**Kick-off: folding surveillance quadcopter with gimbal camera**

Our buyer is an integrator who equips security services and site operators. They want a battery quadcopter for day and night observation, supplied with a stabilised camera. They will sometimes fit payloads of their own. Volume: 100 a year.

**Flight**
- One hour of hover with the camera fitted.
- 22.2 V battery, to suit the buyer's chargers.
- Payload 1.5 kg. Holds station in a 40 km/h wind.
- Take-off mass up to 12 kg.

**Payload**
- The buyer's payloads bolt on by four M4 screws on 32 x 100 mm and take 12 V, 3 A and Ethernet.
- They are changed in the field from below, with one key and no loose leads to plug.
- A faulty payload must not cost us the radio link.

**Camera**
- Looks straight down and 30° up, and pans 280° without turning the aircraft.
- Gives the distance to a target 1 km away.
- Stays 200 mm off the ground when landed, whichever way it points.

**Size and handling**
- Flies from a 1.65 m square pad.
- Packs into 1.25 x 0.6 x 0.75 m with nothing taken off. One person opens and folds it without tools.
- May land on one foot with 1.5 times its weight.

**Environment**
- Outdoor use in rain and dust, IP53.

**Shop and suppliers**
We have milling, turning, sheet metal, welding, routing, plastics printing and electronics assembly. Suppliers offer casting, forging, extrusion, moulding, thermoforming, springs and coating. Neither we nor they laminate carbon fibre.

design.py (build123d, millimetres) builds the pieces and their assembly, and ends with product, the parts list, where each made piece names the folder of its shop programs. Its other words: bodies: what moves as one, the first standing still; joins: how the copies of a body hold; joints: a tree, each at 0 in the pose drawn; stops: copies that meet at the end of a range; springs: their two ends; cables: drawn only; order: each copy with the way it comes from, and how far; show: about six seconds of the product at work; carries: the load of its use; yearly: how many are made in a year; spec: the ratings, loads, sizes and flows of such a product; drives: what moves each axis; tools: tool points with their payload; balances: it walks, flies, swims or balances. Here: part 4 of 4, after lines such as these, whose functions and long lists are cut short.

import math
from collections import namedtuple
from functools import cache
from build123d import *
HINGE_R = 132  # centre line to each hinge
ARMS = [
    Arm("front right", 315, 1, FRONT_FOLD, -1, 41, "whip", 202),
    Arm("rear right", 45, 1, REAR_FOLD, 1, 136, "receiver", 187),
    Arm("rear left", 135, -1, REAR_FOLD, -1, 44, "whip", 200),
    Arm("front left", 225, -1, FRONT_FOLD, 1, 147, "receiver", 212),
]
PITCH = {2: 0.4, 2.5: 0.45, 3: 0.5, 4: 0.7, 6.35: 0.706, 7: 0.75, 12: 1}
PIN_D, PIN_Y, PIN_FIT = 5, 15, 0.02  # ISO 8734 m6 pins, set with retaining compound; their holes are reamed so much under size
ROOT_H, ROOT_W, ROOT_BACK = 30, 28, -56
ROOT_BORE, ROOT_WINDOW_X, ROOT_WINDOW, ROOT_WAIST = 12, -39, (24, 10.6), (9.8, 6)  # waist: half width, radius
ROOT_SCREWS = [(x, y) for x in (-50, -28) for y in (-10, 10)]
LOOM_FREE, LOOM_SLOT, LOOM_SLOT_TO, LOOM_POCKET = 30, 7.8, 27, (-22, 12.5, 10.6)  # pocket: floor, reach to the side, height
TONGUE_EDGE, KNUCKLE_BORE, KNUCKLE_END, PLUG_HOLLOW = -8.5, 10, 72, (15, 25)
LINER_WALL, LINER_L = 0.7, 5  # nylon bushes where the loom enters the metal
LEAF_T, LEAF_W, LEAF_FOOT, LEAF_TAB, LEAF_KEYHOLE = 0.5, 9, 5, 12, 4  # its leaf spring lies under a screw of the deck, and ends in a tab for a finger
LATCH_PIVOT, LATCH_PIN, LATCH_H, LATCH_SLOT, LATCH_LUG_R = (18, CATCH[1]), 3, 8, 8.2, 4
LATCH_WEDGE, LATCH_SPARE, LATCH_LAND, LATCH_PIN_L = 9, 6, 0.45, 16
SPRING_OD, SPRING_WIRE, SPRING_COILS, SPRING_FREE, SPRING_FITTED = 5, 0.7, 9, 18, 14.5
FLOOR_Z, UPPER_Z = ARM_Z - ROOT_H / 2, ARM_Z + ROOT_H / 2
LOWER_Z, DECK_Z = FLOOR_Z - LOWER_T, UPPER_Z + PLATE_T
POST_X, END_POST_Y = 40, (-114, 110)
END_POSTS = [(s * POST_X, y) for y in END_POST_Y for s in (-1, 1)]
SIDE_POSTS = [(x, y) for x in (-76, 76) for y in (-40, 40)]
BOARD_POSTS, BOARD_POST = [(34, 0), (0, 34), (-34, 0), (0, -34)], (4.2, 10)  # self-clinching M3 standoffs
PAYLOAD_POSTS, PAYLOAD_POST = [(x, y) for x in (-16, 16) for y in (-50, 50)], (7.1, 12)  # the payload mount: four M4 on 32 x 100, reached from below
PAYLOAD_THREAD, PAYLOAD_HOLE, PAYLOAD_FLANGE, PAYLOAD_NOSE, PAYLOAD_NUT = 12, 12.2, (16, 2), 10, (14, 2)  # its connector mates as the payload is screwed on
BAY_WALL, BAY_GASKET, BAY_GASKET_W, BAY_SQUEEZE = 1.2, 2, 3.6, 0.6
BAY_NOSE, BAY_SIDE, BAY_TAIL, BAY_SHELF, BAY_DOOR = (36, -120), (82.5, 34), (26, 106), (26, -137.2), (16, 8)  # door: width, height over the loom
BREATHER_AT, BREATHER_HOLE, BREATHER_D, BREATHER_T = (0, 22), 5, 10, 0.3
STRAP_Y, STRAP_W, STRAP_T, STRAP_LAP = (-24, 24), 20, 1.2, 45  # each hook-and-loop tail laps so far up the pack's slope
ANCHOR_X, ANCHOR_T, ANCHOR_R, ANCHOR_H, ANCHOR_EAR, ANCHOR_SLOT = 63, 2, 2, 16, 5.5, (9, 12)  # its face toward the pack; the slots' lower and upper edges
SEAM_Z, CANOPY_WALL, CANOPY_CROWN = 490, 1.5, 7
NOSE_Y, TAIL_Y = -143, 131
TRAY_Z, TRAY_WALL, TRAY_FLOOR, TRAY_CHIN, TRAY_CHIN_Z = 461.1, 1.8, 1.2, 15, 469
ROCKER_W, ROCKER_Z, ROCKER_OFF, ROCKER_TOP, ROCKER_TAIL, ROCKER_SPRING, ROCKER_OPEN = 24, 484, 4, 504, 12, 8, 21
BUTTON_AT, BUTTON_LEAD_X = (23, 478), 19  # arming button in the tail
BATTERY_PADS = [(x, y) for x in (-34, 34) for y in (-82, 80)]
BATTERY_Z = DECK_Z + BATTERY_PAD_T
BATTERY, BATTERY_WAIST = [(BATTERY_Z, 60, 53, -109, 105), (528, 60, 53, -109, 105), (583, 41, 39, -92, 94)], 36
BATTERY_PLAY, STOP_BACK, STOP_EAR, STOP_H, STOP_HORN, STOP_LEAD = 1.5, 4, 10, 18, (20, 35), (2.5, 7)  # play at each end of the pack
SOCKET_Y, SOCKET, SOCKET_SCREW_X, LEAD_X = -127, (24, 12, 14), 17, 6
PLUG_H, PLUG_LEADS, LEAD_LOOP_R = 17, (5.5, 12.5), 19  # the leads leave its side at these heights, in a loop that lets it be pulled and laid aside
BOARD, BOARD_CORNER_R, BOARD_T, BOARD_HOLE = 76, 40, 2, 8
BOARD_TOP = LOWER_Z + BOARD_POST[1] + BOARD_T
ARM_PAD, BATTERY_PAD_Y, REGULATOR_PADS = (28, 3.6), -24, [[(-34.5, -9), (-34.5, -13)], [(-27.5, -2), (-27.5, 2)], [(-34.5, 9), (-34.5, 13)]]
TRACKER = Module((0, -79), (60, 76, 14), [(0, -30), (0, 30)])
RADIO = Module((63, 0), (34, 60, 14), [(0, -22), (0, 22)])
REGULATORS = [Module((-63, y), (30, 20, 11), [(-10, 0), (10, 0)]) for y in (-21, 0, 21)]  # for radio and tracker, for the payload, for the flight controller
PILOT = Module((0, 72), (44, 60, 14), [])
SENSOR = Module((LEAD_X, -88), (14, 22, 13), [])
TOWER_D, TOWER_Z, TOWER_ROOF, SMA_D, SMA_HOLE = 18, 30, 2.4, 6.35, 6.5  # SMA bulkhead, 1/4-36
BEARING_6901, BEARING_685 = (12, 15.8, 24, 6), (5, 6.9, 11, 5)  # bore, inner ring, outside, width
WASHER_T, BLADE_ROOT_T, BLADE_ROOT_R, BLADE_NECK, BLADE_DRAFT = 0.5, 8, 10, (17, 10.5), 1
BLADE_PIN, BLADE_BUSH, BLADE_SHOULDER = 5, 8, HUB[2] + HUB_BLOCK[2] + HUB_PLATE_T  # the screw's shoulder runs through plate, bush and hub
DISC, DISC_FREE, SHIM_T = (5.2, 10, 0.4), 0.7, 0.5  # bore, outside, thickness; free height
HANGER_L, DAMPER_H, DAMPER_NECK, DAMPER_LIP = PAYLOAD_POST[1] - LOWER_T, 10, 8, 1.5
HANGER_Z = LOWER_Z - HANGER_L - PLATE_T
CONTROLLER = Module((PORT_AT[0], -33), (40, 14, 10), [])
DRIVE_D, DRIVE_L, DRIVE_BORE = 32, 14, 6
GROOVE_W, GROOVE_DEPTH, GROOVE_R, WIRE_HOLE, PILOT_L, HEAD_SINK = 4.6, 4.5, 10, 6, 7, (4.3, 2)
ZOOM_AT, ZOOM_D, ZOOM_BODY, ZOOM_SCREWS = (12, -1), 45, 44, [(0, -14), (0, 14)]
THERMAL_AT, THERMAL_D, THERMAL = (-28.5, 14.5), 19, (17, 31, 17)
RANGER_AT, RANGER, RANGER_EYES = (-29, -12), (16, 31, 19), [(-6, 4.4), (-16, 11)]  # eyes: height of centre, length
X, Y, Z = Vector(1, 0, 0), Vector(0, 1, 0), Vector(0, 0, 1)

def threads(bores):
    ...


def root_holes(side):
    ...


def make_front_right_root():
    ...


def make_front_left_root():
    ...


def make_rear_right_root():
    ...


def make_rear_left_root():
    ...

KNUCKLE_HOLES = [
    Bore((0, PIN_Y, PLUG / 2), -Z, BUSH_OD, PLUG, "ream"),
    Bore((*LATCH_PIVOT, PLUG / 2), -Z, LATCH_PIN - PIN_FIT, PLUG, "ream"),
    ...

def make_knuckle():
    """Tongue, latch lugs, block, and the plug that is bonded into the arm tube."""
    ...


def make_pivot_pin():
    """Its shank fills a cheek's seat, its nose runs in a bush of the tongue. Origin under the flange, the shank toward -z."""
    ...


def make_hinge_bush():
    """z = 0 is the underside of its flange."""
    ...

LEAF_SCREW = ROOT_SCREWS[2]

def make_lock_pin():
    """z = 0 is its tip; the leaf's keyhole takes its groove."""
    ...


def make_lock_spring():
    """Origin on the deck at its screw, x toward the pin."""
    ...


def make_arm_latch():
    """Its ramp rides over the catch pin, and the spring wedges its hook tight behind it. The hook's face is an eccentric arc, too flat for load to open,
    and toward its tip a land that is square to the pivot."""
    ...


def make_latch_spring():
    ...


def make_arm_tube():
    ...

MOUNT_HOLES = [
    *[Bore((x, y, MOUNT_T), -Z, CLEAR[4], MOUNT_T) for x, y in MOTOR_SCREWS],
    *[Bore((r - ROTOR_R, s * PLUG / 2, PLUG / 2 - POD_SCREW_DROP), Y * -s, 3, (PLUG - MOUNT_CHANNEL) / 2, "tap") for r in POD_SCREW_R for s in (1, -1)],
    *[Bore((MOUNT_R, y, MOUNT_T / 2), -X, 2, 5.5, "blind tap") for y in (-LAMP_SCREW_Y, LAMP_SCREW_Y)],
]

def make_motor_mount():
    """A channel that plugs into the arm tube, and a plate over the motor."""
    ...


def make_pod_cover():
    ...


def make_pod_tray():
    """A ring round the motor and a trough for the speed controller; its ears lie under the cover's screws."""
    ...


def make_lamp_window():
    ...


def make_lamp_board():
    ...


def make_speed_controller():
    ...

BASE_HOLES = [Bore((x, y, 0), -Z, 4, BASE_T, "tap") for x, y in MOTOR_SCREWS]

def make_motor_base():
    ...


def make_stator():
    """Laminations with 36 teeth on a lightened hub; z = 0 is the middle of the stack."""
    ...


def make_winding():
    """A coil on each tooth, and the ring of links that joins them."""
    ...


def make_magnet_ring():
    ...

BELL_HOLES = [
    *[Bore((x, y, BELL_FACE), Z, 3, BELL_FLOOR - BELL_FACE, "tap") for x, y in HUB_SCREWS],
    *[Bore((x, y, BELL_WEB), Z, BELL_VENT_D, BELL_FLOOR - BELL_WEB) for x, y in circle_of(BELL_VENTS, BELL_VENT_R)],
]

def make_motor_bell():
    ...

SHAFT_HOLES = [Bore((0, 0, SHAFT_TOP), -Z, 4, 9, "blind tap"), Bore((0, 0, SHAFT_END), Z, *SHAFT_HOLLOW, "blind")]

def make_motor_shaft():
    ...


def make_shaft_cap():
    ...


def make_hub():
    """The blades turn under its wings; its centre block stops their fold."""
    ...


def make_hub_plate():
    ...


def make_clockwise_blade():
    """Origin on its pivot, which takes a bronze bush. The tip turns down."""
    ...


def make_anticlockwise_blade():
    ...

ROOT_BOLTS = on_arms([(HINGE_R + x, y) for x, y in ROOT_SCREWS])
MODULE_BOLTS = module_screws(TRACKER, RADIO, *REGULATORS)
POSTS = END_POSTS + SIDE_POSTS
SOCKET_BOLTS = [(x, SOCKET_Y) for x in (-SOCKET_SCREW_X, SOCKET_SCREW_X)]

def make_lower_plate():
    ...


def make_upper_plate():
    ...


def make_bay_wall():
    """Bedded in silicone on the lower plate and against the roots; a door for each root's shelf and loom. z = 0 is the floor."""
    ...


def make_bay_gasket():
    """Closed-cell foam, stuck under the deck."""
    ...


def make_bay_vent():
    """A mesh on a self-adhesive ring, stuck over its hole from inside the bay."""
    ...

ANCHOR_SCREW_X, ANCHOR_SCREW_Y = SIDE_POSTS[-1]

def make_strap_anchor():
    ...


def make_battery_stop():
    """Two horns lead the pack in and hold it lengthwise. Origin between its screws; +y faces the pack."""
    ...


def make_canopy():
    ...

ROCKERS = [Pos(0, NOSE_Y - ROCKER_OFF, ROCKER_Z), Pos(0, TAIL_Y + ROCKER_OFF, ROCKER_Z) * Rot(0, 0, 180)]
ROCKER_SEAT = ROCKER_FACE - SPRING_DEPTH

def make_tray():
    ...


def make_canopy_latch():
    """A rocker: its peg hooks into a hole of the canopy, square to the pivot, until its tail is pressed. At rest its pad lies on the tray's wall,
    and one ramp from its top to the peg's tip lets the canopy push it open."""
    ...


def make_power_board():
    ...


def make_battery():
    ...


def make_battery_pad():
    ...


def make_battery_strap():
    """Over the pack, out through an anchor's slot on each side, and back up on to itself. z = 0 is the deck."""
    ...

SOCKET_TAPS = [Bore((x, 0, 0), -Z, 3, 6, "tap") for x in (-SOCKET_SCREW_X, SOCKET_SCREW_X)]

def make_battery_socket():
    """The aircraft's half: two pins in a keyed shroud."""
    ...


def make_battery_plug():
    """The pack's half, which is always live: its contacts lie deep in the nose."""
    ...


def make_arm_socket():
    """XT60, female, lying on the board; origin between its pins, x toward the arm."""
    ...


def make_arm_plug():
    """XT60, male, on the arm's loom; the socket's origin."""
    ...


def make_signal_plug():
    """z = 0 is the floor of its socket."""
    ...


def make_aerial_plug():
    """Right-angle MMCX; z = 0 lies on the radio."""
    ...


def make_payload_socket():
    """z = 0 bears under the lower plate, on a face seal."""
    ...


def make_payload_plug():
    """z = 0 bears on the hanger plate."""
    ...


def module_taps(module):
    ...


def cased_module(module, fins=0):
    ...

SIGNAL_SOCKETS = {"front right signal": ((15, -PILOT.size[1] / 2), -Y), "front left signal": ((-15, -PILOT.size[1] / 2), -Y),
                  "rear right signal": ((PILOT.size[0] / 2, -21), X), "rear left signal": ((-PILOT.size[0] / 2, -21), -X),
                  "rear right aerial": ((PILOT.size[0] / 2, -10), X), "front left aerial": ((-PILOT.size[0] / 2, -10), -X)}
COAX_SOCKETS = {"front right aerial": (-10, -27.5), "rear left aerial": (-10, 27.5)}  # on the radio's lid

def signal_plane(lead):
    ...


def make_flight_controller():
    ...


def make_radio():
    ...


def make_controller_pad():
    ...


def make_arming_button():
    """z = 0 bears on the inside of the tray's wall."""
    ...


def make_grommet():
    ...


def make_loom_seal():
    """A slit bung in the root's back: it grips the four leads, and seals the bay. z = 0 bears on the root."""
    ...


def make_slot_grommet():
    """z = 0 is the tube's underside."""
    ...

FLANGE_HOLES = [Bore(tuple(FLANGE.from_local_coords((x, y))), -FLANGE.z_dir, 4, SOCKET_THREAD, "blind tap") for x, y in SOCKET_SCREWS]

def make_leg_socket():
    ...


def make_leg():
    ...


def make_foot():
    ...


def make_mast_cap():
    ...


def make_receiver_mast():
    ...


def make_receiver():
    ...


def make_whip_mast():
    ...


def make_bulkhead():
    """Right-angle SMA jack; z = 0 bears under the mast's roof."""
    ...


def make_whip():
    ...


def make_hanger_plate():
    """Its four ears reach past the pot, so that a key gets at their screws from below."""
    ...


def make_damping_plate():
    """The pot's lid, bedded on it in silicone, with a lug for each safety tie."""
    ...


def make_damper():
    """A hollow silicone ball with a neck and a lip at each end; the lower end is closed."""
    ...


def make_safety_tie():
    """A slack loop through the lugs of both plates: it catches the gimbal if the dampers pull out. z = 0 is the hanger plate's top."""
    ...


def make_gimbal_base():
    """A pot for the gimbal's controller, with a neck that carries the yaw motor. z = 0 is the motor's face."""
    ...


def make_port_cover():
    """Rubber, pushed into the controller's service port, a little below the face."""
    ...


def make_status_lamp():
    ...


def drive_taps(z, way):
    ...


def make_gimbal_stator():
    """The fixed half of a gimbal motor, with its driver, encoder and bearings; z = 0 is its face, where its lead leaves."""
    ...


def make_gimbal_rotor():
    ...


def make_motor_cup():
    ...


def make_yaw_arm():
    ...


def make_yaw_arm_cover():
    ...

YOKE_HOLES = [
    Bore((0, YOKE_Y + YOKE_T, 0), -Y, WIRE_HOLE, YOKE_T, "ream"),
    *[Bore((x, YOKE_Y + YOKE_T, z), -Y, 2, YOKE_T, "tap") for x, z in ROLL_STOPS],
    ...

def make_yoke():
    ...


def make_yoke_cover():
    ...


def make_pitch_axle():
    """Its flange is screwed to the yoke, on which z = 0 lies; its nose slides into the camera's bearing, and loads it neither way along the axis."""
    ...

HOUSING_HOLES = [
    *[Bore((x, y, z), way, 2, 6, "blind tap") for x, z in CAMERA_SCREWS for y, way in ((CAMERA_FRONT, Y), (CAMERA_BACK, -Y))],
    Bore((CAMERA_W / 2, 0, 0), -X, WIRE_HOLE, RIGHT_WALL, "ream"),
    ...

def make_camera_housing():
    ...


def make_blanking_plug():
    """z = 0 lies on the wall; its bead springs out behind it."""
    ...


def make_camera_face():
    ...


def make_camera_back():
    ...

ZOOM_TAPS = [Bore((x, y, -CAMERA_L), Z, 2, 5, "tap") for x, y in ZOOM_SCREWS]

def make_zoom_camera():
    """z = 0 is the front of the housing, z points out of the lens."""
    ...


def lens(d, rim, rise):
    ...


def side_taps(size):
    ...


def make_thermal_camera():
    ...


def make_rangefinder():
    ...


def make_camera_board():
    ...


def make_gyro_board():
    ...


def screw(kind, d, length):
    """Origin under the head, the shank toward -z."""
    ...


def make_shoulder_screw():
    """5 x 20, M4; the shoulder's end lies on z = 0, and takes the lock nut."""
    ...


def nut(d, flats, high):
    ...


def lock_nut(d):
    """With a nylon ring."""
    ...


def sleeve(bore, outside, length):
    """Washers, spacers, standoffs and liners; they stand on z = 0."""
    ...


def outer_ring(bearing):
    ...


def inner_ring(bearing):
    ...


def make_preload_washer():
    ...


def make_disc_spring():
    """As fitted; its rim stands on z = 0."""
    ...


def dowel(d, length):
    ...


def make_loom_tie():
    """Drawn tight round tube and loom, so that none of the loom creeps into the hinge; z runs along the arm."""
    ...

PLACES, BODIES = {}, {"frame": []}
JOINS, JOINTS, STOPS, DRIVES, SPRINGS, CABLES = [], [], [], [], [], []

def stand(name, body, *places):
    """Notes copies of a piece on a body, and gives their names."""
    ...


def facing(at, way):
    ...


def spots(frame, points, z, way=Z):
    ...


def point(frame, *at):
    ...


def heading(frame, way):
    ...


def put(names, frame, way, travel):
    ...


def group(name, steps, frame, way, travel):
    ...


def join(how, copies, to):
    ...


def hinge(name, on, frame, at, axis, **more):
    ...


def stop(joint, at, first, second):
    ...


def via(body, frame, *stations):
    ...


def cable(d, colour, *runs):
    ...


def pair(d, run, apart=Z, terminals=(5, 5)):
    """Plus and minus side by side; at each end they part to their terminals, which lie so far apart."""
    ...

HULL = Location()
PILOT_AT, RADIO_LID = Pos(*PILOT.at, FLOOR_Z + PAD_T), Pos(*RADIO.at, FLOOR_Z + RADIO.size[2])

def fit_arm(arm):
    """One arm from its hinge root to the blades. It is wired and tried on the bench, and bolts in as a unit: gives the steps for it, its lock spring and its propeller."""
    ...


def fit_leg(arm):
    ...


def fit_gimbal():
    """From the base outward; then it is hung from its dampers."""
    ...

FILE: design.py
def wire_hull():
    """Battery to board, board to regulators, and on to controller, radio, tracker, gimbal and arming button."""
    socket_z, sensor_y, side, r = UPPER_Z - 8, SENSOR.at[1], BATTERY[0][1], LEAD_LOOP_R
    for x, z, colour in zip((LEAD_X, -LEAD_X), PLUG_LEADS, ("red", "black")):
        cable(6.2, colour, via("frame", Pos(0, SOCKET_Y, DECK_Z + 1 + z), ((side, 2 * r, 0), X), ((side + r, r, 0), -Y), ((side, 0, 0), -X), ((SOCKET[0] / 2, 0, 0), -X)))
        start, end = ((x, SOCKET_Y + SOCKET[1] / 2, socket_z), Y), [((x, -44, socket_z), Y), ((x, BATTERY_PAD_Y, BOARD_TOP), (0, 0.6, -0.8))]
        if x > 0:
            cable(6.2, colour, via("frame", HULL, start, ((x, sensor_y - SENSOR.size[1] / 2, socket_z), Y)))
            start = ((x, sensor_y + SENSOR.size[1] / 2, socket_z), Y)
        cable(6.2, colour, via("frame", HULL, start, *end))
    edge, lid, nose = REGULATORS[0].at[0] + REGULATORS[0].size[0] / 2, FLOOR_Z + REGULATORS[0].size[2], PILOT.at[1] - PILOT.size[1] / 2
    for module, pads in zip(REGULATORS, REGULATOR_PADS):
        over = module.at[1] - (pads[0][1] + pads[1][1]) / 2
        for (x, y), colour in zip(pads, ("red", "black")):
            cable(1.8, colour, via("frame", HULL, ((x, y, BOARD_TOP), (-0.4, 0, 1)), (((x + edge - 8) / 2, y + over / 2, lid + 8), (-1, over / 14, 0)),
                                   ((edge - 8, y + over, lid), (-0.4, 0, -1))))
    tracker_y, radio_x, low = TRACKER.at[1] + TRACKER.size[1] / 2, RADIO.at[0] - RADIO.size[0] / 2, FLOOR_Z + 5  # the light leads lie under the board
    pair(1.6, via("frame", HULL, ((edge, 16, low), X), ((-24, 22, low), (1, 0.6, 0)), ((-8, nose, low + 0.5), Y)), terminals=(5, 3))
    pair(1.6, via("frame", HULL, ((edge, -23, low), X), ((-26, -25, low), (1, -0.5, 0)), ((-16, tracker_y, low), -Y)))
    pair(1.6, via("frame", HULL, ((edge, -16, low), X), ((0, -14, low), X), ((radio_x, -10, low), X)))
    pair(1.4, via("frame", HULL, ((edge, -6, low), X), ((-34, -6, low), X), ((-12, -2, low + 1.2), (1, 0.2, 0)), ((-3, 0, low), (1, 0, -0.8))), Y, (5, 4))
    cable(2.2, "blue", via("frame", HULL, ((radio_x, 7, low), -X), ((13, 2, low + 1.8), (-1, -0.2, 0)), ((3, 0, low), (-1, 0, -0.8))))
    cable(2.2, "blue", via("frame", HULL, ((18, tracker_y, low), Y), ((28, -24, low), (1, 0.7, 0)), ((radio_x, -20, low), X)))
    cable(2.2, "grey", via("frame", HULL, ((8, nose, low + 1.5), -Y), ((24, 22, low), (1, -0.6, 0)), ((radio_x, 16, low), X)))
    cable(1.6, "grey", via("frame", HULL, ((LEAD_X + SENSOR.size[0] / 2, sensor_y, socket_z), X), ((22, sensor_y + 12, socket_z), Y),
                           ((13, -10, socket_z + 4), (-0.1, 1, 0)), ((8, 26, socket_z), (-0.1, 1, -0.3)), ((5, nose, socket_z - 7), Y)))
    tail = PILOT.at[1] + PILOT.size[1] / 2
    x, z = BUTTON_AT
    pair(1.2, via("frame", HULL, ((x, TAIL_Y - TRAY_WALL - 14, z), -Y), ((BUTTON_LEAD_X, BAY_TAIL[1], z), -Y), ((BUTTON_LEAD_X - 1, tail, z), -Y)), X, (4, 1.8))

def fit_aircraft():
    """Places everything, and gives the order of assembly."""
    def down(names, travel=15):
        return put(names, HULL, Z, travel)

    def up(names, travel=15):
        return put(names, HULL, -Z, travel)

    def fixed(name, points, z, way=Z):
        return stand(name, "frame", *spots(HULL, points, z, way))
    lower, upper = stand("Lower plate", "frame", Pos(0, 0, LOWER_Z)), stand("Upper plate", "frame", Pos(0, 0, UPPER_Z))
    arms, legs = [fit_arm(arm) for arm in ARMS], [fit_leg(arm) for arm in ARMS]
    board_posts, payload_posts = fixed("Board spacer", BOARD_POSTS, LOWER_Z), fixed("Gimbal post", PAYLOAD_POSTS, FLOOR_Z, -Z)
    wall, gasket = stand("Bay wall", "frame", Pos(0, 0, FLOOR_Z) * Rot(0, 0, -90)), stand("Bay gasket", "frame", Pos(0, 0, UPPER_Z - BAY_GASKET))
    join("press", board_posts + payload_posts, lower)
    vent = fixed("Bay vent", [BREATHER_AT], FLOOR_Z)
    join("glue", wall + vent, lower)
    cased = {"Tracking computer": TRACKER, "Radio": RADIO, "Regulator 12 V": REGULATORS[0], "Payload regulator": REGULATORS[1], "Regulator 5 V": REGULATORS[2]}
    modules = [stand(name, "frame", Pos(*module.at, FLOOR_Z))[0] for name, module in cased.items()]
    pad, pilot = stand("Controller pad", "frame", Pos(*PILOT.at, FLOOR_Z)), stand("Flight controller", "frame", PILOT_AT)
    join("glue", lower + pilot, pad)

    tray, canopy = stand("Tray", "frame", Pos(0, 0, TRAY_Z) * Rot(0, 0, -90)), stand("Canopy", "canopy", Pos(0, 0, SEAM_Z))
    panel = Plane((BUTTON_AT[0], TAIL_Y - TRAY_WALL, BUTTON_AT[1]), x_dir=X, z_dir=Y).location
    button, button_nut = stand("Arming button", "frame", panel), stand("Button nut", "frame", panel * Pos(0, 0, TRAY_WALL) * Rot(0, 0, 30))
    rockers = []
    for name, place in zip(("nose latch", "tail latch"), ROCKERS):
        rocker, pin = stand("Canopy latch", name, place), stand("Rocker pin", "frame", place * facing((-16, 0, 0), X))
        seat = (0, ROCKER_SEAT + SPRING_FITTED, -ROCKER_SPRING)
        spring = stand("Latch spring", "frame", place * facing(seat, -Y))
        SPRINGS.append({"copy": spring[0], "from": ["frame", point(place, *seat)], "to": [name, point(place, 0, ROCKER_SEAT, -ROCKER_SPRING)]})
        join("glue", pin, tray)
        hinge(name, "frame", place, (0, 0, 0), X, range=[0, ROCKER_OPEN])
        for end in (0, ROCKER_OPEN):
            stop(name, end, rocker, tray)
        tipped = {"at": point(place, 0, 0, 0), "axis": heading(place, X), "angle": ROCKER_OPEN - 3}  # tail first, then the peg swings in
        rockers += [put(spring, place, -Y, 15), {**put(rocker, place, -Y, 15), "turn": tipped}, put(pin, place, X, 35)]
    # Shut, the canopy hangs on the latches' pegs; the hand holds it only while it is lifted off
    JOINTS.append({"name": "canopy", "type": "slide", "on": "frame", "moves": "canopy", "at": [0, 0, SEAM_Z], "axis": [0, 0, 1], "range": [0, 95],
                   "comes_out": True, "after": {"nose latch": ROCKER_OPEN, "tail latch": ROCKER_OPEN}, "holds_by": "hand"})
    stop("canopy", 0, canopy, tray)

    socket, plug = stand("Battery socket", "frame", Pos(0, SOCKET_Y, UPPER_Z)), stand("Battery plug", "frame", Pos(0, SOCKET_Y, DECK_Z + 1))
    sensor = stand("Current sensor", "frame", Pos(*SENSOR.at, FLOOR_Z + TRACKER.size[2]))
    foam, battery = fixed("Battery pad", BATTERY_PADS, DECK_Z), stand("Battery", "frame", Pos(0, 0, BATTERY_Z))
    anchors = stand("Strap anchor", "frame", *[Rot(0, 0, turn) * Pos(ANCHOR_SCREW_X, 0, DECK_Z) for turn in (0, 180)])
    straps = stand("Battery strap", "frame", *[Pos(0, y, DECK_Z) for y in STRAP_Y])
    stops = stand("Battery stop", "frame", *[Pos(0, y, DECK_Z) * Rot(0, 0, turn) for y, turn in zip(END_POST_Y, (0, 180))])
    join("press", plug, socket)  # its sprung pins grip, and a hand pulls it out
    join("glue", sensor, modules)
    join("glue", gasket + foam, upper)
    join("tie", straps, battery)

    # The board is soldered on the bench, with its sockets, the battery's pair and the regulators' leads, and these joints are then coated; in the hull all else plugs in
    board = stand("Power board", "frame", Pos(0, 0, BOARD_TOP - BOARD_T))
    places = [Rot(0, 0, arm.angle) * Pos(ARM_PAD[0], 0, BOARD_TOP) for arm in ARMS]
    arm_sockets = stand("Arm socket", "frame", *places)
    join("solder", arm_sockets, board)
    plugs = []

    def plug_in(name, place, into, way, travel):
        copy = stand(name, "frame", place)
        join("press", copy, into)  # its contacts grip
        plugs.append(put(copy, place, way, travel))
    for place, copy in zip(places, arm_sockets):
        plug_in("Arm plug", place, [copy], X, 9)
    for lead in SIGNAL_SOCKETS:
        plug_in("Signal plug", PILOT_AT * signal_plane(lead).location, pilot, Z, 5)
    for at in COAX_SOCKETS.values():
        plug_in("Aerial plug", RADIO_LID * Pos(*at), modules[1:], Z, 5)
    wire_hull()
    deck_screws = [Rot(0, 0, arm.angle) * Pos(HINGE_R + x, arm.side * y, DECK_Z + LEAF_T * ((x, y) == LEAF_SCREW)) for arm in ARMS for x, y in ROOT_SCREWS]
    return [{"put": lower}, up(board_posts), down(payload_posts), up(stand("Payload socket", "frame", Pos(0, 0, LOWER_Z))), down(fixed("Payload nut", [(0, 0)], FLOOR_Z)),
            down(vent), down(modules), up(fixed("Module screw", MODULE_BOLTS, LOWER_Z, -Z)), down(pad), down(pilot),
            *[step for steps, _, _ in arms for step in steps], up(fixed("Root screw", ROOT_BOLTS, LOWER_Z, -Z)), down(fixed("Standoff", POSTS, FLOOR_Z)),
            up(tray, 50), up(fixed("Tray screw", POSTS, TRAY_Z, -Z)), {"put": button, "path": [[0, -12, 0], [0, 0, 40]]}, put(button_nut, HULL, Y, 10),
            down(wall, 40), *[step for first, _ in legs for step in first],
            *group("board", [{"put": board}, down(arm_sockets)], HULL, Z, 30), down(fixed("Board screw", BOARD_POSTS, BOARD_TOP), 25), *plugs, down(sensor), down(socket),
            *group("deck", [{"put": upper}, up(gasket), down(foam)], HULL, Z, 30), *[step for _, step, _ in arms],
            down(stand("Root screw", "frame", *deck_screws)), down(fixed("Plate screw", SOCKET_BOLTS, DECK_Z)),
            down(anchors), down(fixed("Anchor screw", SIDE_POSTS, DECK_Z + ANCHOR_T)), down(stops), down(fixed("Stop screw", END_POSTS, DECK_Z + STOP_EAR), 25),
            *[step for _, rest in legs for step in rest], *group("gimbal", fit_gimbal(), HULL, -Z, 100),
            *[{"put": fixed("Hanger screw", [(x, y)], HANGER_Z, -Z), "path": [[0, 0, -30], [0, 3 * y, 0]]} for x, y in PAYLOAD_POSTS],
            down(battery, 30), {"put": straps, "in_place": "threaded"}, down(plug), down(canopy, 100), *rockers, *[step for _, _, steps in arms for step in steps]]


# The electrics. Rail 1, 22.2 V: battery (40 Ah, 145 A peak, fused at 150 A), keyed anti-spark plug (the isolator), current sensor, 8 AWG pair, power board.
# On the board each arm has a 60 A fuse and an XT60 socket; a 14 AWG pair feeds its 60 A speed controller (36 A peak), whose three phases drive the stator
# and whose lamp lead feeds the lamp board. Each regulator's 20 AWG pair has its own fuse: 7 A, and 3 A for the payload's.
# Rail 2, 5.2 V 5 A: regulator to flight controller, and from there to the two receivers, the current sensor and the arming button.
# Rail 3, 12 V 6 A: regulator to tracking computer and radio. The flight controller's signal lead reaches each speed controller;
# the arming button or the radio's motor stop takes it away, and the rotors stop. Each whip's coaxial lead ends on the radio.
# Rail 4, 12 V limited to 3 A: a regulator of its own to the 4 A payload connector, so that no fault of a payload reaches the radio.
# The connector brings 12 V and Ethernet to the gimbal controller, which has a resettable 1 A fuse on each output. Each gimbal motor has its own driver and encoder,
# and takes four cores of 30 AWG (12 V, 0.6 A peak, and CAN) in a 1.2 mm lead. A 2 mm cable (a 26 AWG pair, single-pair Ethernet and CAN) runs through the hollow
# shafts to the camera board, which makes 5 V, encodes the video, and feeds and reads zoom block, thermal core, rangefinder and gyro board.
# Leads of several cores are drawn as one cable each. The small plugs of the bought modules and the data leads in the camera are not drawn
ORDER = fit_aircraft()


def copies(name, piece):
    return [place * piece for place in PLACES[name]]


if __name__ == "__main__":
    assembly = Compound(children=[
        *copies("Lower plate", make_lower_plate()),  # Lower plate
        *copies("Upper plate", make_upper_plate()),  # Upper plate
        *copies("Tray", make_tray()),  # Tray
        *copies("Bay wall", make_bay_wall()),  # Bay wall
        *copies("Bay gasket", make_bay_gasket()),  # Bay gasket
        *copies("Canopy", make_canopy()),  # Canopy
        *copies("Canopy latch", make_canopy_latch()),  # Canopy latch
        *copies("Front right root", make_front_right_root()),  # Front right root
        *copies("Front left root", make_front_left_root()),  # Front left root
        *copies("Rear right root", make_rear_right_root()),  # Rear right root
        *copies("Rear left root", make_rear_left_root()),  # Rear left root
        *copies("Knuckle", make_knuckle()),  # Knuckle
        *copies("Pivot pin", make_pivot_pin()),  # Pivot pin
        *copies("Lock pin", make_lock_pin()),  # Lock pin
        *copies("Lock spring", make_lock_spring()),  # Lock spring
        *copies("Arm latch", make_arm_latch()),  # Arm latch
        *copies("Latch spring", make_latch_spring()),  # Latch spring
        *copies("Arm tube", make_arm_tube()),  # Arm tube
        *copies("Motor mount", make_motor_mount()),  # Motor mount
        *copies("Pod cover", make_pod_cover()),  # Pod cover
        *copies("Pod tray", make_pod_tray()),  # Pod tray
        *copies("Lamp window", make_lamp_window()),  # Lamp window
        *copies("Lamp board", make_lamp_board()),  # Lamp board
        *copies("Motor base", make_motor_base()),  # Motor base
        *copies("Motor bell", make_motor_bell()),  # Motor bell
        *copies("Motor shaft", make_motor_shaft()),  # Motor shaft
        *copies("Shaft cap", make_shaft_cap()),  # Shaft cap
        *copies("Hub", make_hub()),  # Hub
        *copies("Hub plate", make_hub_plate()),  # Hub plate
        *copies("Clockwise blade", make_clockwise_blade()),  # Clockwise blade
        *copies("Anticlockwise blade", make_anticlockwise_blade()),  # Anticlockwise blade
        *copies("Leg socket", make_leg_socket()),  # Leg socket
        *copies("Leg", make_leg()),  # Leg
        *copies("Foot", make_foot()),  # Foot
        *copies("Receiver mast", make_receiver_mast()),  # Receiver mast
        *copies("Whip mast", make_whip_mast()),  # Whip mast
        *copies("Mast cap", make_mast_cap()),  # Mast cap
        *copies("Power board", make_power_board()),  # Power board
        *copies("Battery pad", make_battery_pad()),  # Battery pad
        *copies("Strap anchor", make_strap_anchor()),  # Strap anchor
        *copies("Battery stop", make_battery_stop()),  # Battery stop
        *copies("Controller pad", make_controller_pad()),  # Controller pad
        *copies("Hanger plate", make_hanger_plate()),  # Hanger plate
        *copies("Damping plate", make_damping_plate()),  # Damping plate
        *copies("Gimbal base", make_gimbal_base()),  # Gimbal base
        *copies("Motor cup", make_motor_cup()),  # Motor cup
        *copies("Yaw arm", make_yaw_arm()),  # Yaw arm
        *copies("Yoke", make_yoke()),  # Yoke
        *copies("Yaw arm cover", make_yaw_arm_cover()),  # Yaw arm cover
        *copies("Yoke cover", make_yoke_cover()),  # Yoke cover
        *copies("Pitch axle", make_pitch_axle()),  # Pitch axle
        *copies("Camera housing", make_camera_housing()),  # Camera housing
        *copies("Camera face", make_camera_face()),  # Camera face
        *copies("Camera back", make_camera_back()),  # Camera back
        *copies("Stator", make_stator()),  # Stator
        *copies("Winding", make_winding()),  # Winding
        *copies("Magnet ring", make_magnet_ring()),  # Magnet ring
        *copies("Motor bearing", outer_ring(BEARING_6901)),  # Motor bearing
        *copies("Motor bearing ring", inner_ring(BEARING_6901)),  # Motor bearing ring
        *copies("Preload spring", make_preload_washer()),  # Preload spring
        *copies("Speed controller", make_speed_controller()),  # Speed controller
        *copies("Battery", make_battery()),  # Battery
        *copies("Battery strap", make_battery_strap()),  # Battery strap
        *copies("Battery plug", make_battery_plug()),  # Battery plug
        *copies("Battery socket", make_battery_socket()),  # Battery socket
        *copies("Arm socket", make_arm_socket()),  # Arm socket
        *copies("Arm plug", make_arm_plug()),  # Arm plug
        *copies("Signal plug", make_signal_plug()),  # Signal plug
        *copies("Aerial plug", make_aerial_plug()),  # Aerial plug
        *copies("Payload socket", make_payload_socket()),  # Payload socket
        *copies("Payload plug", make_payload_plug()),  # Payload plug
        *copies("Payload nut", nut(PAYLOAD_THREAD, *PAYLOAD_NUT)),  # Payload nut
        *copies("Current sensor", cased_module(SENSOR)),  # Current sensor
        *copies("Flight controller", make_flight_controller()),  # Flight controller
        *copies("Tracking computer", cased_module(TRACKER, 10)),  # Tracking computer
        *copies("Radio", make_radio()),  # Radio
        *copies("Regulator 12 V", cased_module(REGULATORS[0])),  # Regulator 12 V
        *copies("Payload regulator", cased_module(REGULATORS[1])),  # Payload regulator
        *copies("Regulator 5 V", cased_module(REGULATORS[2])),  # Regulator 5 V
        *copies("Arming button", make_arming_button()),  # Arming button
        *copies("Button nut", nut(7, 10, 1.8)),  # Button nut
        *copies("Grommet", make_grommet()),  # Grommet
        *copies("Slot grommet", make_slot_grommet()),  # Slot grommet
        *copies("Loom seal", make_loom_seal()),  # Loom seal
        *copies("Bay vent", make_bay_vent()),  # Bay vent
        *copies("Port cover", make_port_cover()),  # Port cover
        *copies("Satellite receiver", make_receiver()),  # Satellite receiver
        *copies("Whip aerial", make_whip()),  # Whip aerial
        *copies("Aerial jack", make_bulkhead()),  # Aerial jack
        *copies("Aerial nut", nut(SMA_D, 8, 1.8)),  # Aerial nut
        *copies("Damper", make_damper()),  # Damper
        *copies("Safety tie", make_safety_tie()),  # Safety tie
        *copies("Loom tie", make_loom_tie()),  # Loom tie
        *copies("Blanking plug", make_blanking_plug()),  # Blanking plug
        *copies("Gimbal controller", cased_module(CONTROLLER)),  # Gimbal controller
        *copies("Status lamp", make_status_lamp()),  # Status lamp
        *copies("Gimbal stator", make_gimbal_stator()),  # Gimbal stator
        *copies("Gimbal rotor", make_gimbal_rotor()),  # Gimbal rotor
        *copies("Pitch bearing", outer_ring(BEARING_685)),  # Pitch bearing
        *copies("Pitch bearing ring", inner_ring(BEARING_685)),  # Pitch bearing ring
        *copies("Zoom camera", make_zoom_camera()),  # Zoom camera
        *copies("Zoom lens", lens(ZOOM_D - 5.4, 1, 3)),  # Zoom lens
        *copies("Thermal camera", make_thermal_camera()),  # Thermal camera
        *copies("Thermal lens", lens(THERMAL_D - 4, 0.5, 1.2)),  # Thermal lens
        *copies("Rangefinder", make_rangefinder()),  # Rangefinder
        *copies("Rangefinder lens", lens(4.4, 1, 0.8)),  # Rangefinder lens
        *copies("Gyro board", make_gyro_board()),  # Gyro board
        *copies("Camera board", make_camera_board()),  # Camera board
        *copies("Hinge pin", dowel(PIN_D, ROOT_H)),  # Hinge pin
        *copies("Latch pin", dowel(LATCH_PIN, LATCH_PIN_L)),  # Latch pin
        *copies("Rocker pin", dowel(LATCH_PIN, 32)),  # Rocker pin
        *copies("Hinge bush", make_hinge_bush()),  # Hinge bush
        *copies("Blade bush", sleeve(BLADE_PIN + 0.02, BLADE_BUSH, BLADE_ROOT_T)),  # Blade bush
        *copies("Root liner", sleeve(ROOT_BORE - 2 * LINER_WALL, ROOT_BORE - 0.05, LINER_L)),  # Root liner
        *copies("Knuckle liner", sleeve(KNUCKLE_BORE - 2 * LINER_WALL, KNUCKLE_BORE - 0.05, KNUCKLE_END - LOOM_SLOT_TO)),  # Knuckle liner
        *copies("Gimbal liner", sleeve(WIRE_HOLE - 1, WIRE_HOLE - 0.03, PILOT_L)),  # Gimbal liner
        *copies("Blade screw", make_shoulder_screw()),  # Blade screw
        *copies("Blade washer", sleeve(5.3, 10, WASHER_T)),  # Blade washer
        *copies("Blade shim", sleeve(BLADE_PIN + 0.1, 10, SHIM_T)),  # Blade shim
        *copies("Disc spring", make_disc_spring()),  # Disc spring
        *copies("Standoff", sleeve(3, 6, ROOT_H)),  # Standoff
        *copies("Gimbal post", sleeve(4, *PAYLOAD_POST)),  # Gimbal post
        *copies("Board spacer", sleeve(3, *BOARD_POST)),  # Board spacer
        *copies("Leg nut", lock_nut(3)),  # Leg nut
        *copies("Mast nut", lock_nut(3)),  # Mast nut
        *copies("Blade nut", lock_nut(4)),  # Blade nut
        *copies("Root screw", screw("ISO7380", 4, 8)),  # Root screw
        *copies("Flange screw", screw("ISO7380", 2.5, 6)),  # Flange screw
        *copies("Motor screw", screw("ISO7380", 4, 10)),  # Motor screw
        *copies("Cap screw", screw("ISO7380", 4, 10)),  # Cap screw
        *copies("Pod screw", screw("ISO7380", 3, 10)),  # Pod screw
        *copies("Tube screw", screw("ISO7380", 3, 4)),  # Tube screw
        *copies("Block screw", screw("ISO7380", 3, 4)),  # Block screw
        *copies("Mast screw", screw("ISO7380", 3, 20)),  # Mast screw
        *copies("Leg bolt", screw("ISO7380", 3, 22)),  # Leg bolt
        *copies("Socket screw", screw("ISO7380", 4, 16)),  # Socket screw
        *copies("Module screw", screw("ISO7380", 3, 6)),  # Module screw
        *copies("Plate screw", screw("ISO7380", 3, 8)),  # Plate screw
        *copies("Anchor screw", screw("ISO7380", 3, 10)),  # Anchor screw
        *copies("Tray screw", screw("ISO7380", 3, 12)),  # Tray screw
        *copies("Stop screw", screw("ISO7380", 3, 20)),  # Stop screw
        *copies("Board screw", screw("ISO7380", 3, 6)),  # Board screw
        *copies("Hanger screw", screw("ISO7380", 4, 8)),  # Hanger screw
        *copies("Hub screw", screw("ISO4762", 3, 30)),  # Hub screw
        *copies("Base screw", screw("TAPPING", 2.9, 9.5)),  # Base screw
        *copies("Lamp screw", screw("ISO7045", 2, 6)),  # Lamp screw
        *copies("Drive screw short", screw("ISO7045", 2, 6)),  # Drive screw short
        *copies("Drive screw", screw("ISO7045", 2, 8)),  # Drive screw
        *copies("Yoke screw", screw("ISO7045", 2, 10)),  # Yoke screw
        *copies("Cup screw", screw("ISO7045", 2, 12)),  # Cup screw
        *copies("Drive screw long", screw("ISO7045", 2, 14)),  # Drive screw long
        *copies("Axle screw", screw("ISO7045", 2, 6)),  # Axle screw
        *copies("Gimbal stop", screw("ISO4762", 2, 4)),  # Gimbal stop
        *copies("Sensor screw", screw("ISO7045", 2, 8)),  # Sensor screw
        *copies("Camera screw", screw("ISO7045", 2, 6)),  # Camera screw
        *copies("Face screw", screw("ISO7045", 2, 6)),  # Face screw
    ])


def made(folder, material, finish, holes=(), **more):
    return {"folder": folder, "material": material, "finish": finish, **({"threads": threads(holes)} if threads(holes) else {}), **more}


def bought(name, material, finish, grams, holes=(), **more):
    return {"bought": name, "material": material, "finish": finish, "grams": grams, **({"threads": threads(holes)} if holes else {}), **more}


def black(name):
    return {"bought": name, "finish": "blackened steel"}


def tapped(d, low, high, male=False):
    return [{"male": male, "d": d, "pitch": PITCH[d], "from": [0, 0, low], "to": [0, 0, high]}]


def spun(turns):
    return {f"{arm.name} rotor": 360 * turns for arm in ARMS}


AL, STRONG_AL, PIN_STEEL = "aluminium 6061-T6", "aluminium 7075-T6", "hardened stainless steel 420"
WHITE, BLACK, ANODISED, CARBON = "#f4f3f2 plastic", "#222224 plastic", "#1e1e20 anodised aluminium", "#2c2c2e anodised aluminium"
GIMBAL_MOTOR = "brushless gimbal motor 32 x 14, hollow shaft 6, with bearings, magnetic encoder and CAN driver, 12 V, 0.1 N m"
MOTOR_KIT = "frameless outrunner motor 8008, 36 slots, 42 poles, 170 rpm/V, 22.2 V 800 W, 1.9 N m peak"
ZOOM, INFRARED, LASER = "30x zoom block camera, 4K, 12 V", "thermal camera core 640 x 512", "laser rangefinder module, 1200 m"

product = {
    "name": "Long-range surveillance quadcopter with gimbal camera",
    "yearly": 100,
    "pieces": {
        "Lower plate": made("lower_plate", AL, ANODISED),
        "Upper plate": made("upper_plate", "phenolic laminate", BLACK),
        "Tray": made("tray", "ASA", "#2e2e30 plastic"),
        "Bay wall": made("bay_wall", "ASA", BLACK),
        "Bay gasket": made("bay_gasket", "foam", "black rubber"),
        "Canopy": made("canopy", "ASA", WHITE),
        "Canopy latch": made("canopy_latch", "ASA", "#2e2e30 plastic"),
        "Front right root": made("front_right_root", AL, ANODISED, root_holes(1)),
        "Front left root": made("front_left_root", AL, ANODISED, root_holes(-1)),
        "Rear right root": made("rear_right_root", AL, ANODISED, root_holes(1)),
        "Rear left root": made("rear_left_root", AL, ANODISED, root_holes(-1)),
        "Knuckle": made("knuckle", AL, ANODISED, KNUCKLE_HOLES),
        "Pivot pin": made("pivot_pin", "alloy steel 42CrMo4", "nickel"),
        "Lock pin": made("lock_pin", "stainless steel 303", "stainless steel"),
        "Lock spring": made("lock_spring", "stainless spring steel 301", "stainless steel", flexible=True),
        "Arm latch": made("arm_latch", STRONG_AL, CARBON),
        "Latch spring": made("latch_spring", "stainless steel 304", "stainless steel"),
        "Arm tube": made("arm_tube", AL, CARBON),
        "Motor mount": made("motor_mount", AL, ANODISED, MOUNT_HOLES),
        "Pod cover": made("pod_cover", "ASA", WHITE),
        "Pod tray": made("pod_tray", "ASA", WHITE),
        "Lamp window": made("lamp_window", "PC", "clear"),
        "Lamp board": made("lamp_board", "FR4", "white plastic"),
        "Motor base": made("motor_base", AL, ANODISED, BASE_HOLES),
        "Motor bell": made("motor_bell", AL, ANODISED, BELL_HOLES),
        "Motor shaft": made("motor_shaft", "stainless steel 303", "stainless steel", SHAFT_HOLES),
        "Shaft cap": made("shaft_cap", AL, "aluminium"),
        "Hub": made("hub", AL, ANODISED),
        "Hub plate": made("hub_plate", AL, ANODISED),
        "Clockwise blade": made("clockwise_blade", "PA6-GF30", "#1c1c1e plastic"),
        "Anticlockwise blade": made("anticlockwise_blade", "PA6-GF30", "#1c1c1e plastic"),
        "Leg socket": made("leg_socket", AL, "#f4f3f2 paint", FLANGE_HOLES),
        "Leg": made("leg", STRONG_AL, ANODISED),
        "Foot": made("foot", "rubber EPDM", "#efedec rubber"),
        "Receiver mast": made("receiver_mast", "ASA", BLACK),
        "Whip mast": made("whip_mast", "ASA", BLACK),
        "Mast cap": made("mast_cap", "ASA", BLACK),
        "Power board": made("power_board", "FR4", "green plastic"),
        "Battery pad": made("battery_pad", "foam", "black rubber"),
        "Strap anchor": made("strap_anchor", "aluminium 5052-H32", ANODISED),
        "Battery stop": made("battery_stop", "ASA", BLACK),
        "Controller pad": made("controller_pad", "foam", "black rubber"),
        "Hanger plate": made("hanger_plate", AL, ANODISED),
        "Damping plate": made("damping_plate", "phenolic laminate", BLACK),
        "Gimbal base": made("gimbal_base", "ASA", BLACK),
        "Motor cup": made("motor_cup", AL, ANODISED),
        "Yaw arm": made("yaw_arm", AL, ANODISED),
        "Yoke": made("yoke", AL, ANODISED, YOKE_HOLES),
        "Yaw arm cover": made("yaw_arm_cover", "ASA", BLACK),
        "Yoke cover": made("yoke_cover", "ASA", BLACK),
        "Pitch axle": made("pitch_axle", AL, ANODISED),
        "Camera housing": made("camera_housing", AL, "#58585c anodised aluminium", HOUSING_HOLES),
        "Camera face": made("camera_face", AL, "#a4a4a8 anodised aluminium"),
        "Camera back": made("camera_back", AL, "#58585c anodised aluminium"),
        "Stator": bought(MOTOR_KIT + ": wound stator", "laminated silicon steel", "steel", 95),
        "Winding": bought(MOTOR_KIT + ": wound stator", "copper, varnished", "copper", 55),
        "Magnet ring": bought(MOTOR_KIT + ": magnet ring", "steel ring with neodymium magnets", "blackened steel", 55),
        "Motor bearing": {"bought": "BEARING 6901"},
        "Motor bearing ring": {"bought": "BEARING 6901"},
        "Preload spring": bought("wave spring washer for bearing 625, 15.6 x 12.8 x 0.2, 20 N", "spring steel", "bright steel", 0.098, flexible=True),
        "Speed controller": bought("brushless speed controller 60 A, 6S, 22.2 V, with 12 V lamp output", "coated board on an aluminium sink", "dark grey paint", 32),
        "Battery": bought("lithium battery pack 6S, 22.2 V, 40 Ah, 888 Wh, with protection board, 150 A fuse and thermistor", "lithium cells in a plastic case", "#3a4250 plastic", 3700),
        "Battery strap": bought("hook-and-loop battery strap 20 x 400", "fabric", "red fabric", 7),
        "Battery plug": bought("anti-spark battery plug, keyed, right angle, female, 2 poles, 150 A", "nylon with gilded brass", "yellow plastic", 14),
        "Battery socket": bought("anti-spark panel socket, keyed and shrouded, male, 2 poles, 150 A", "nylon with gilded brass", "yellow plastic", 16, SOCKET_TAPS),
        "Arm socket": bought("XT60 board socket, right angle, 2 poles, 60 A", "nylon with gilded brass", "yellow plastic", 3.5),
        "Arm plug": bought("XT60 cable plug, 2 poles, 60 A", "nylon with gilded brass", "yellow plastic", 3.5),
        "Signal plug": bought("latching signal plug JST GH, 5 poles", "nylon with tinned brass", "white plastic", 0.2),
        "Aerial plug": bought("MMCX coaxial plug, right angle", "brass", "brass", 0.7),
        "Payload socket": bought("sealed blind-mate panel socket M12 x 1 with a flat, 6 poles, 4 A", "nylon with gilded brass", "black plastic", 4, threads=tapped(PAYLOAD_THREAD, 0, 5, male=True)),
        "Payload plug": bought("sealed blind-mate panel plug M12 x 1 with a flat, 6 poles, 4 A", "nylon with gilded brass", "black plastic", 4, threads=tapped(PAYLOAD_THREAD, -5, 0, male=True)),
        "Payload nut": bought("thin panel nut M12x1, hexagon 14, 2 thick, brass", "brass", "brass", 1, threads=tapped(PAYLOAD_THREAD, 0, PAYLOAD_NUT[1])),
        "Current sensor": bought("Hall current sensor 200 A", "cased board", "black plastic", 14),
        "Flight controller": bought("flight controller with redundant inertial sensors and barometer, 5 V 3 W", "cased board", "orange plastic", 50),
        "Tracking computer": bought("eight-core video tracking computer, 12 V 10 W", "board in an aluminium case", "aluminium", 105, module_taps(TRACKER)),
        "Radio": bought("control and video link air unit, 15 km, 12 V 8 W", "board in an aluminium case", "dark grey paint", 60, module_taps(RADIO)),
        "Regulator 12 V": bought("step-down regulator module 12 V 6 A, fused", "cased board", "blue paint", 20, module_taps(REGULATORS[0])),
        "Payload regulator": bought("step-down regulator module 12 V 3 A, current-limited and short-circuit proof", "cased board", "blue paint", 15, module_taps(REGULATORS[1])),
        "Regulator 5 V": bought("step-down regulator module 5.2 V 5 A, fused", "cased board", "blue paint", 20, module_taps(REGULATORS[2])),

        "Arming button": bought("momentary push switch for a panel, bush M7 x 0.75, 24 V 1 A", "brass and nylon", "black plastic", 3, threads=tapped(7, 0, 5, male=True)),
        "Button nut": bought("panel nut M7 x 0.75", "brass", "blackened steel", 0.6, threads=tapped(7, 0, 1.8)),
        "Grommet": bought("rubber grommet for a 10 mm hole, 10 x 7, 2 mm panel", "rubber", "black rubber", 0.6),
        "Slot grommet": bought("oval rubber grommet for a 26 x 12 slot, 1 mm panel", "rubber EPDM", "black rubber", 0.5),
        "Loom seal": bought("slit cable grommet for a 12 mm hole, four leads", "rubber EPDM", "black rubber", 0.7),
        "Bay vent": bought("self-adhesive vent patch 10 x 5, water-repellent mesh, 160 rayl, IP54", "polyester", "black fabric", 0.02),
        "Port cover": bought("rubber dust cover for a 28 x 7 port", "rubber EPDM", "black rubber", 0.3),
        "Satellite receiver": bought("GNSS receiver with compass, 5 V", "cased board with a patch aerial", "#38383a plastic", 34),
        "Whip aerial": bought("whip aerial 2.4 GHz, SMA", "sheathed wire", BLACK, 12, threads=tapped(SMA_D, 0, 6.5)),
        "Aerial jack": bought("SMA bulkhead jack, right angle, 1/4-36", "brass", "brass", 4, threads=tapped(SMA_D, 0, 10, male=True)),
        "Aerial nut": bought("SMA panel nut 1/4-36", "brass", "blackened steel", 0.4, threads=tapped(SMA_D, 0, 1.8)),
        "Damper": bought("gimbal damping ball, 8 mm neck", "silicone", "black rubber", 1.4),
        "Safety tie": bought("cable tie 2.5 x 160, nylon, 80 N", "pa66", "black plastic", 0.4, flexible=True),
        "Loom tie": bought("cable tie 2.5 x 160, nylon, 80 N", "pa66", "black plastic", 0.4, flexible=True),
        "Blanking plug": bought("rubber blanking plug for a 4.2 mm hole", "rubber EPDM", "black rubber", 0.1),
        "Gimbal controller": bought("three-axis gimbal controller with CAN and Ethernet, 12 V, four outputs with resettable 1 A fuses", "cased board", "#0c0c0c plastic", 12),
        "Status lamp": {"bought": "LED 5", "finish": "red plastic"},
        "Gimbal stator": bought(GIMBAL_MOTOR, "aluminium, steel and copper", "dark grey paint", 20, drive_taps(0, Z)),
        "Gimbal rotor": bought(GIMBAL_MOTOR, "aluminium, steel and magnets", "dark grey paint", 19, drive_taps(DRIVE_L, -Z)),
        "Pitch bearing": {"bought": "BEARING 685"},
        "Pitch bearing ring": {"bought": "BEARING 685"},
        "Zoom camera": bought(ZOOM, "optics in a plastic body", "#101012 plastic", 150, ZOOM_TAPS),
        "Zoom lens": bought(ZOOM, "glass", "#5c6064 paint", 8),
        "Thermal camera": bought(INFRARED, "sensor in an aluminium body", "#101012 plastic", 24, side_taps(THERMAL)),
        "Thermal lens": bought(INFRARED, "germanium", "chrome", 1),
        "Rangefinder": bought(LASER, "optics in a plastic body", "#101012 plastic", 16, side_taps(RANGER)),
        "Rangefinder lens": bought(LASER, "glass", "chrome", 0.1),
        "Gyro board": bought("gyroscope module for gimbals, 5 V", "circuit board", "green plastic", 1.5),
        "Camera board": bought("camera interface module with video encoder, Ethernet and 5 V regulator, 12 V 3 W", "cased board", "green plastic", 16),
        "Hinge pin": bought("hardened dowel pin 5 m6 x 30, stainless C1, ISO 8734", PIN_STEEL, "stainless steel", 4.6),
        "Latch pin": bought("hardened dowel pin 3 m6 x 16, stainless C1, ISO 8734", PIN_STEEL, "stainless steel", 0.9),
        "Rocker pin": {"bought": "ISO2338 3x32", "material": "stainless steel 304"},
        "Hinge bush": bought("flanged composite bush 6 x 8 x 4, flange 12", "mild steel strip with sintered bronze and PTFE lining", "tin-plated steel", 1.13),
        "Blade bush": bought("sintered bronze bush 5 x 8 x 8", "sintered bronze SINT-A50, oil-soaked", "bronze", 1.6),
        "Root liner": bought("nylon cable bush for a 12 mm hole, 5 long", "nylon", "black plastic", 0.14),
        "Knuckle liner": bought("nylon cable sleeve tube 10 x 8.6, 45 long", "nylon", "black plastic", 1),
        "Gimbal liner": bought("plain sleeve bush 5 x 6 x 7, plastic", "acetal", "black plastic", 0.08),
        "Blade screw": bought("shoulder screw 5 x 20, M4, 12.9", "alloy steel 12.9", "blackened steel", 5.5, threads=tapped(4, -1, -7, male=True)),
        "Blade washer": bought("glass-filled ptfe washer M5, 5.3 x 10 x 0.5", "ptfe", "white plastic", 0.06),
        "Blade shim": bought("shim ring 5 x 10 x 0.5, DIN 988", "stainless steel 304", "stainless steel", 0.23),
        "Disc spring": bought(f"disc spring DIN 2093 B, 10 x 5.2 x 0.4, free height {DISC_FREE}, 209 N", "stainless spring steel 301", "stainless steel", 0.18, flexible=True),
        "Standoff": bought("aluminium round spacer M3 x 30, threaded, outside 6", "aluminium", "red paint", 1.8, threads=tapped(3, 0, ROOT_H)),
        "Gimbal post": {"bought": "STANDOFF M4x12"},
        "Board spacer": {"bought": "STANDOFF M3x10"},
        "Leg nut": black("ISO10511 M3"),
        "Mast nut": black("ISO10511 M3"),
        "Blade nut": black("ISO10511 M4"),
        # Every screw that ends in metal is set with medium threadlocker, which is not drawn
        "Root screw": black("ISO7380 M4x8"),
        "Flange screw": {"bought": "ISO7380 M2.5x6"},
        "Motor screw": {"bought": "ISO7380 M4x10"},
        "Cap screw": {"bought": "ISO7380 M4x10"},
        "Pod screw": black("ISO7380 M3x10"),
        "Tube screw": black("ISO7380 M3x4"),
        "Block screw": {"bought": "ISO7380 M3x4"},
        "Mast screw": {"bought": "ISO7380 M3x20"},
        "Leg bolt": black("ISO7380 M3x22"),
        "Socket screw": {"bought": "ISO7380 M4x16"},
        "Module screw": {"bought": "ISO7380 M3x6"},
        "Plate screw": {"bought": "ISO7380 M3x8"},
        "Anchor screw": {"bought": "ISO7380 M3x10"},
        "Tray screw": black("ISO7380 M3x12"),
        "Stop screw": {"bought": "ISO7380 M3x20"},
        "Board screw": {"bought": "ISO7380 M3x6"},
        "Hanger screw": black("ISO7380 M4x8"),
        "Hub screw": black("ISO4762 M3x30"),
        "Base screw": black("TAPPING 2.9x9.5"),
        "Lamp screw": {"bought": "ISO7045 M2x6"},
        "Drive screw short": {"bought": "ISO7045 M2x6"},
        "Drive screw": {"bought": "ISO7045 M2x8"},
        "Yoke screw": black("ISO7045 M2x10"),
        "Cup screw": black("ISO7045 M2x12"),
        "Drive screw long": black("ISO7045 M2x14"),
        "Axle screw": black("ISO7045 M2x6"),
        "Gimbal stop": black("ISO4762 M2x4"),
        "Sensor screw": black("ISO7045 M2x8"),
        "Camera screw": black("ISO7045 M2x6"),
        "Face screw": black("ISO7045 M2x6"),
    },
    "bodies": BODIES,
    "joins": JOINS,
    "joints": JOINTS,
    "stops": STOPS,
    "springs": SPRINGS,
    "drives": DRIVES,
    "cables": CABLES,
    "order": ORDER,
    "tools": [{"on": "Gimbal post-1", "at": [0, 0, LOWER_Z - HANGER_L], "payload_kg": 1.5}],  # the payload mount, amid its four posts
    "carries": [{"on": [f"Gimbal post-{k + 1}" for k in range(len(PAYLOAD_POSTS))], "newtons": 15}],
    "balances": True,
    "show": [
        {"move": {**spun(1), "gimbal pitch": 30}, "seconds": 1},
        {"move": {**spun(4), "gimbal yaw": 120, "gimbal pitch": 60}, "seconds": 1.5, "steady": True},
        {"move": {**spun(8), "gimbal yaw": -120, "gimbal roll": 25, "gimbal pitch": 110}, "seconds": 2, "steady": True},
        {"move": {**spun(10), "gimbal yaw": -40, "gimbal roll": -25, "gimbal pitch": -30}, "seconds": 1, "steady": True},
        {"move": {**spun(11), "gimbal yaw": 0, "gimbal roll": 0, "gimbal pitch": 0}, "seconds": 1},
    ],
    "spec": {"grams": 9000, "volts": 22.2, "watts": 885, "run_hours": 1, "ip": 53},
}
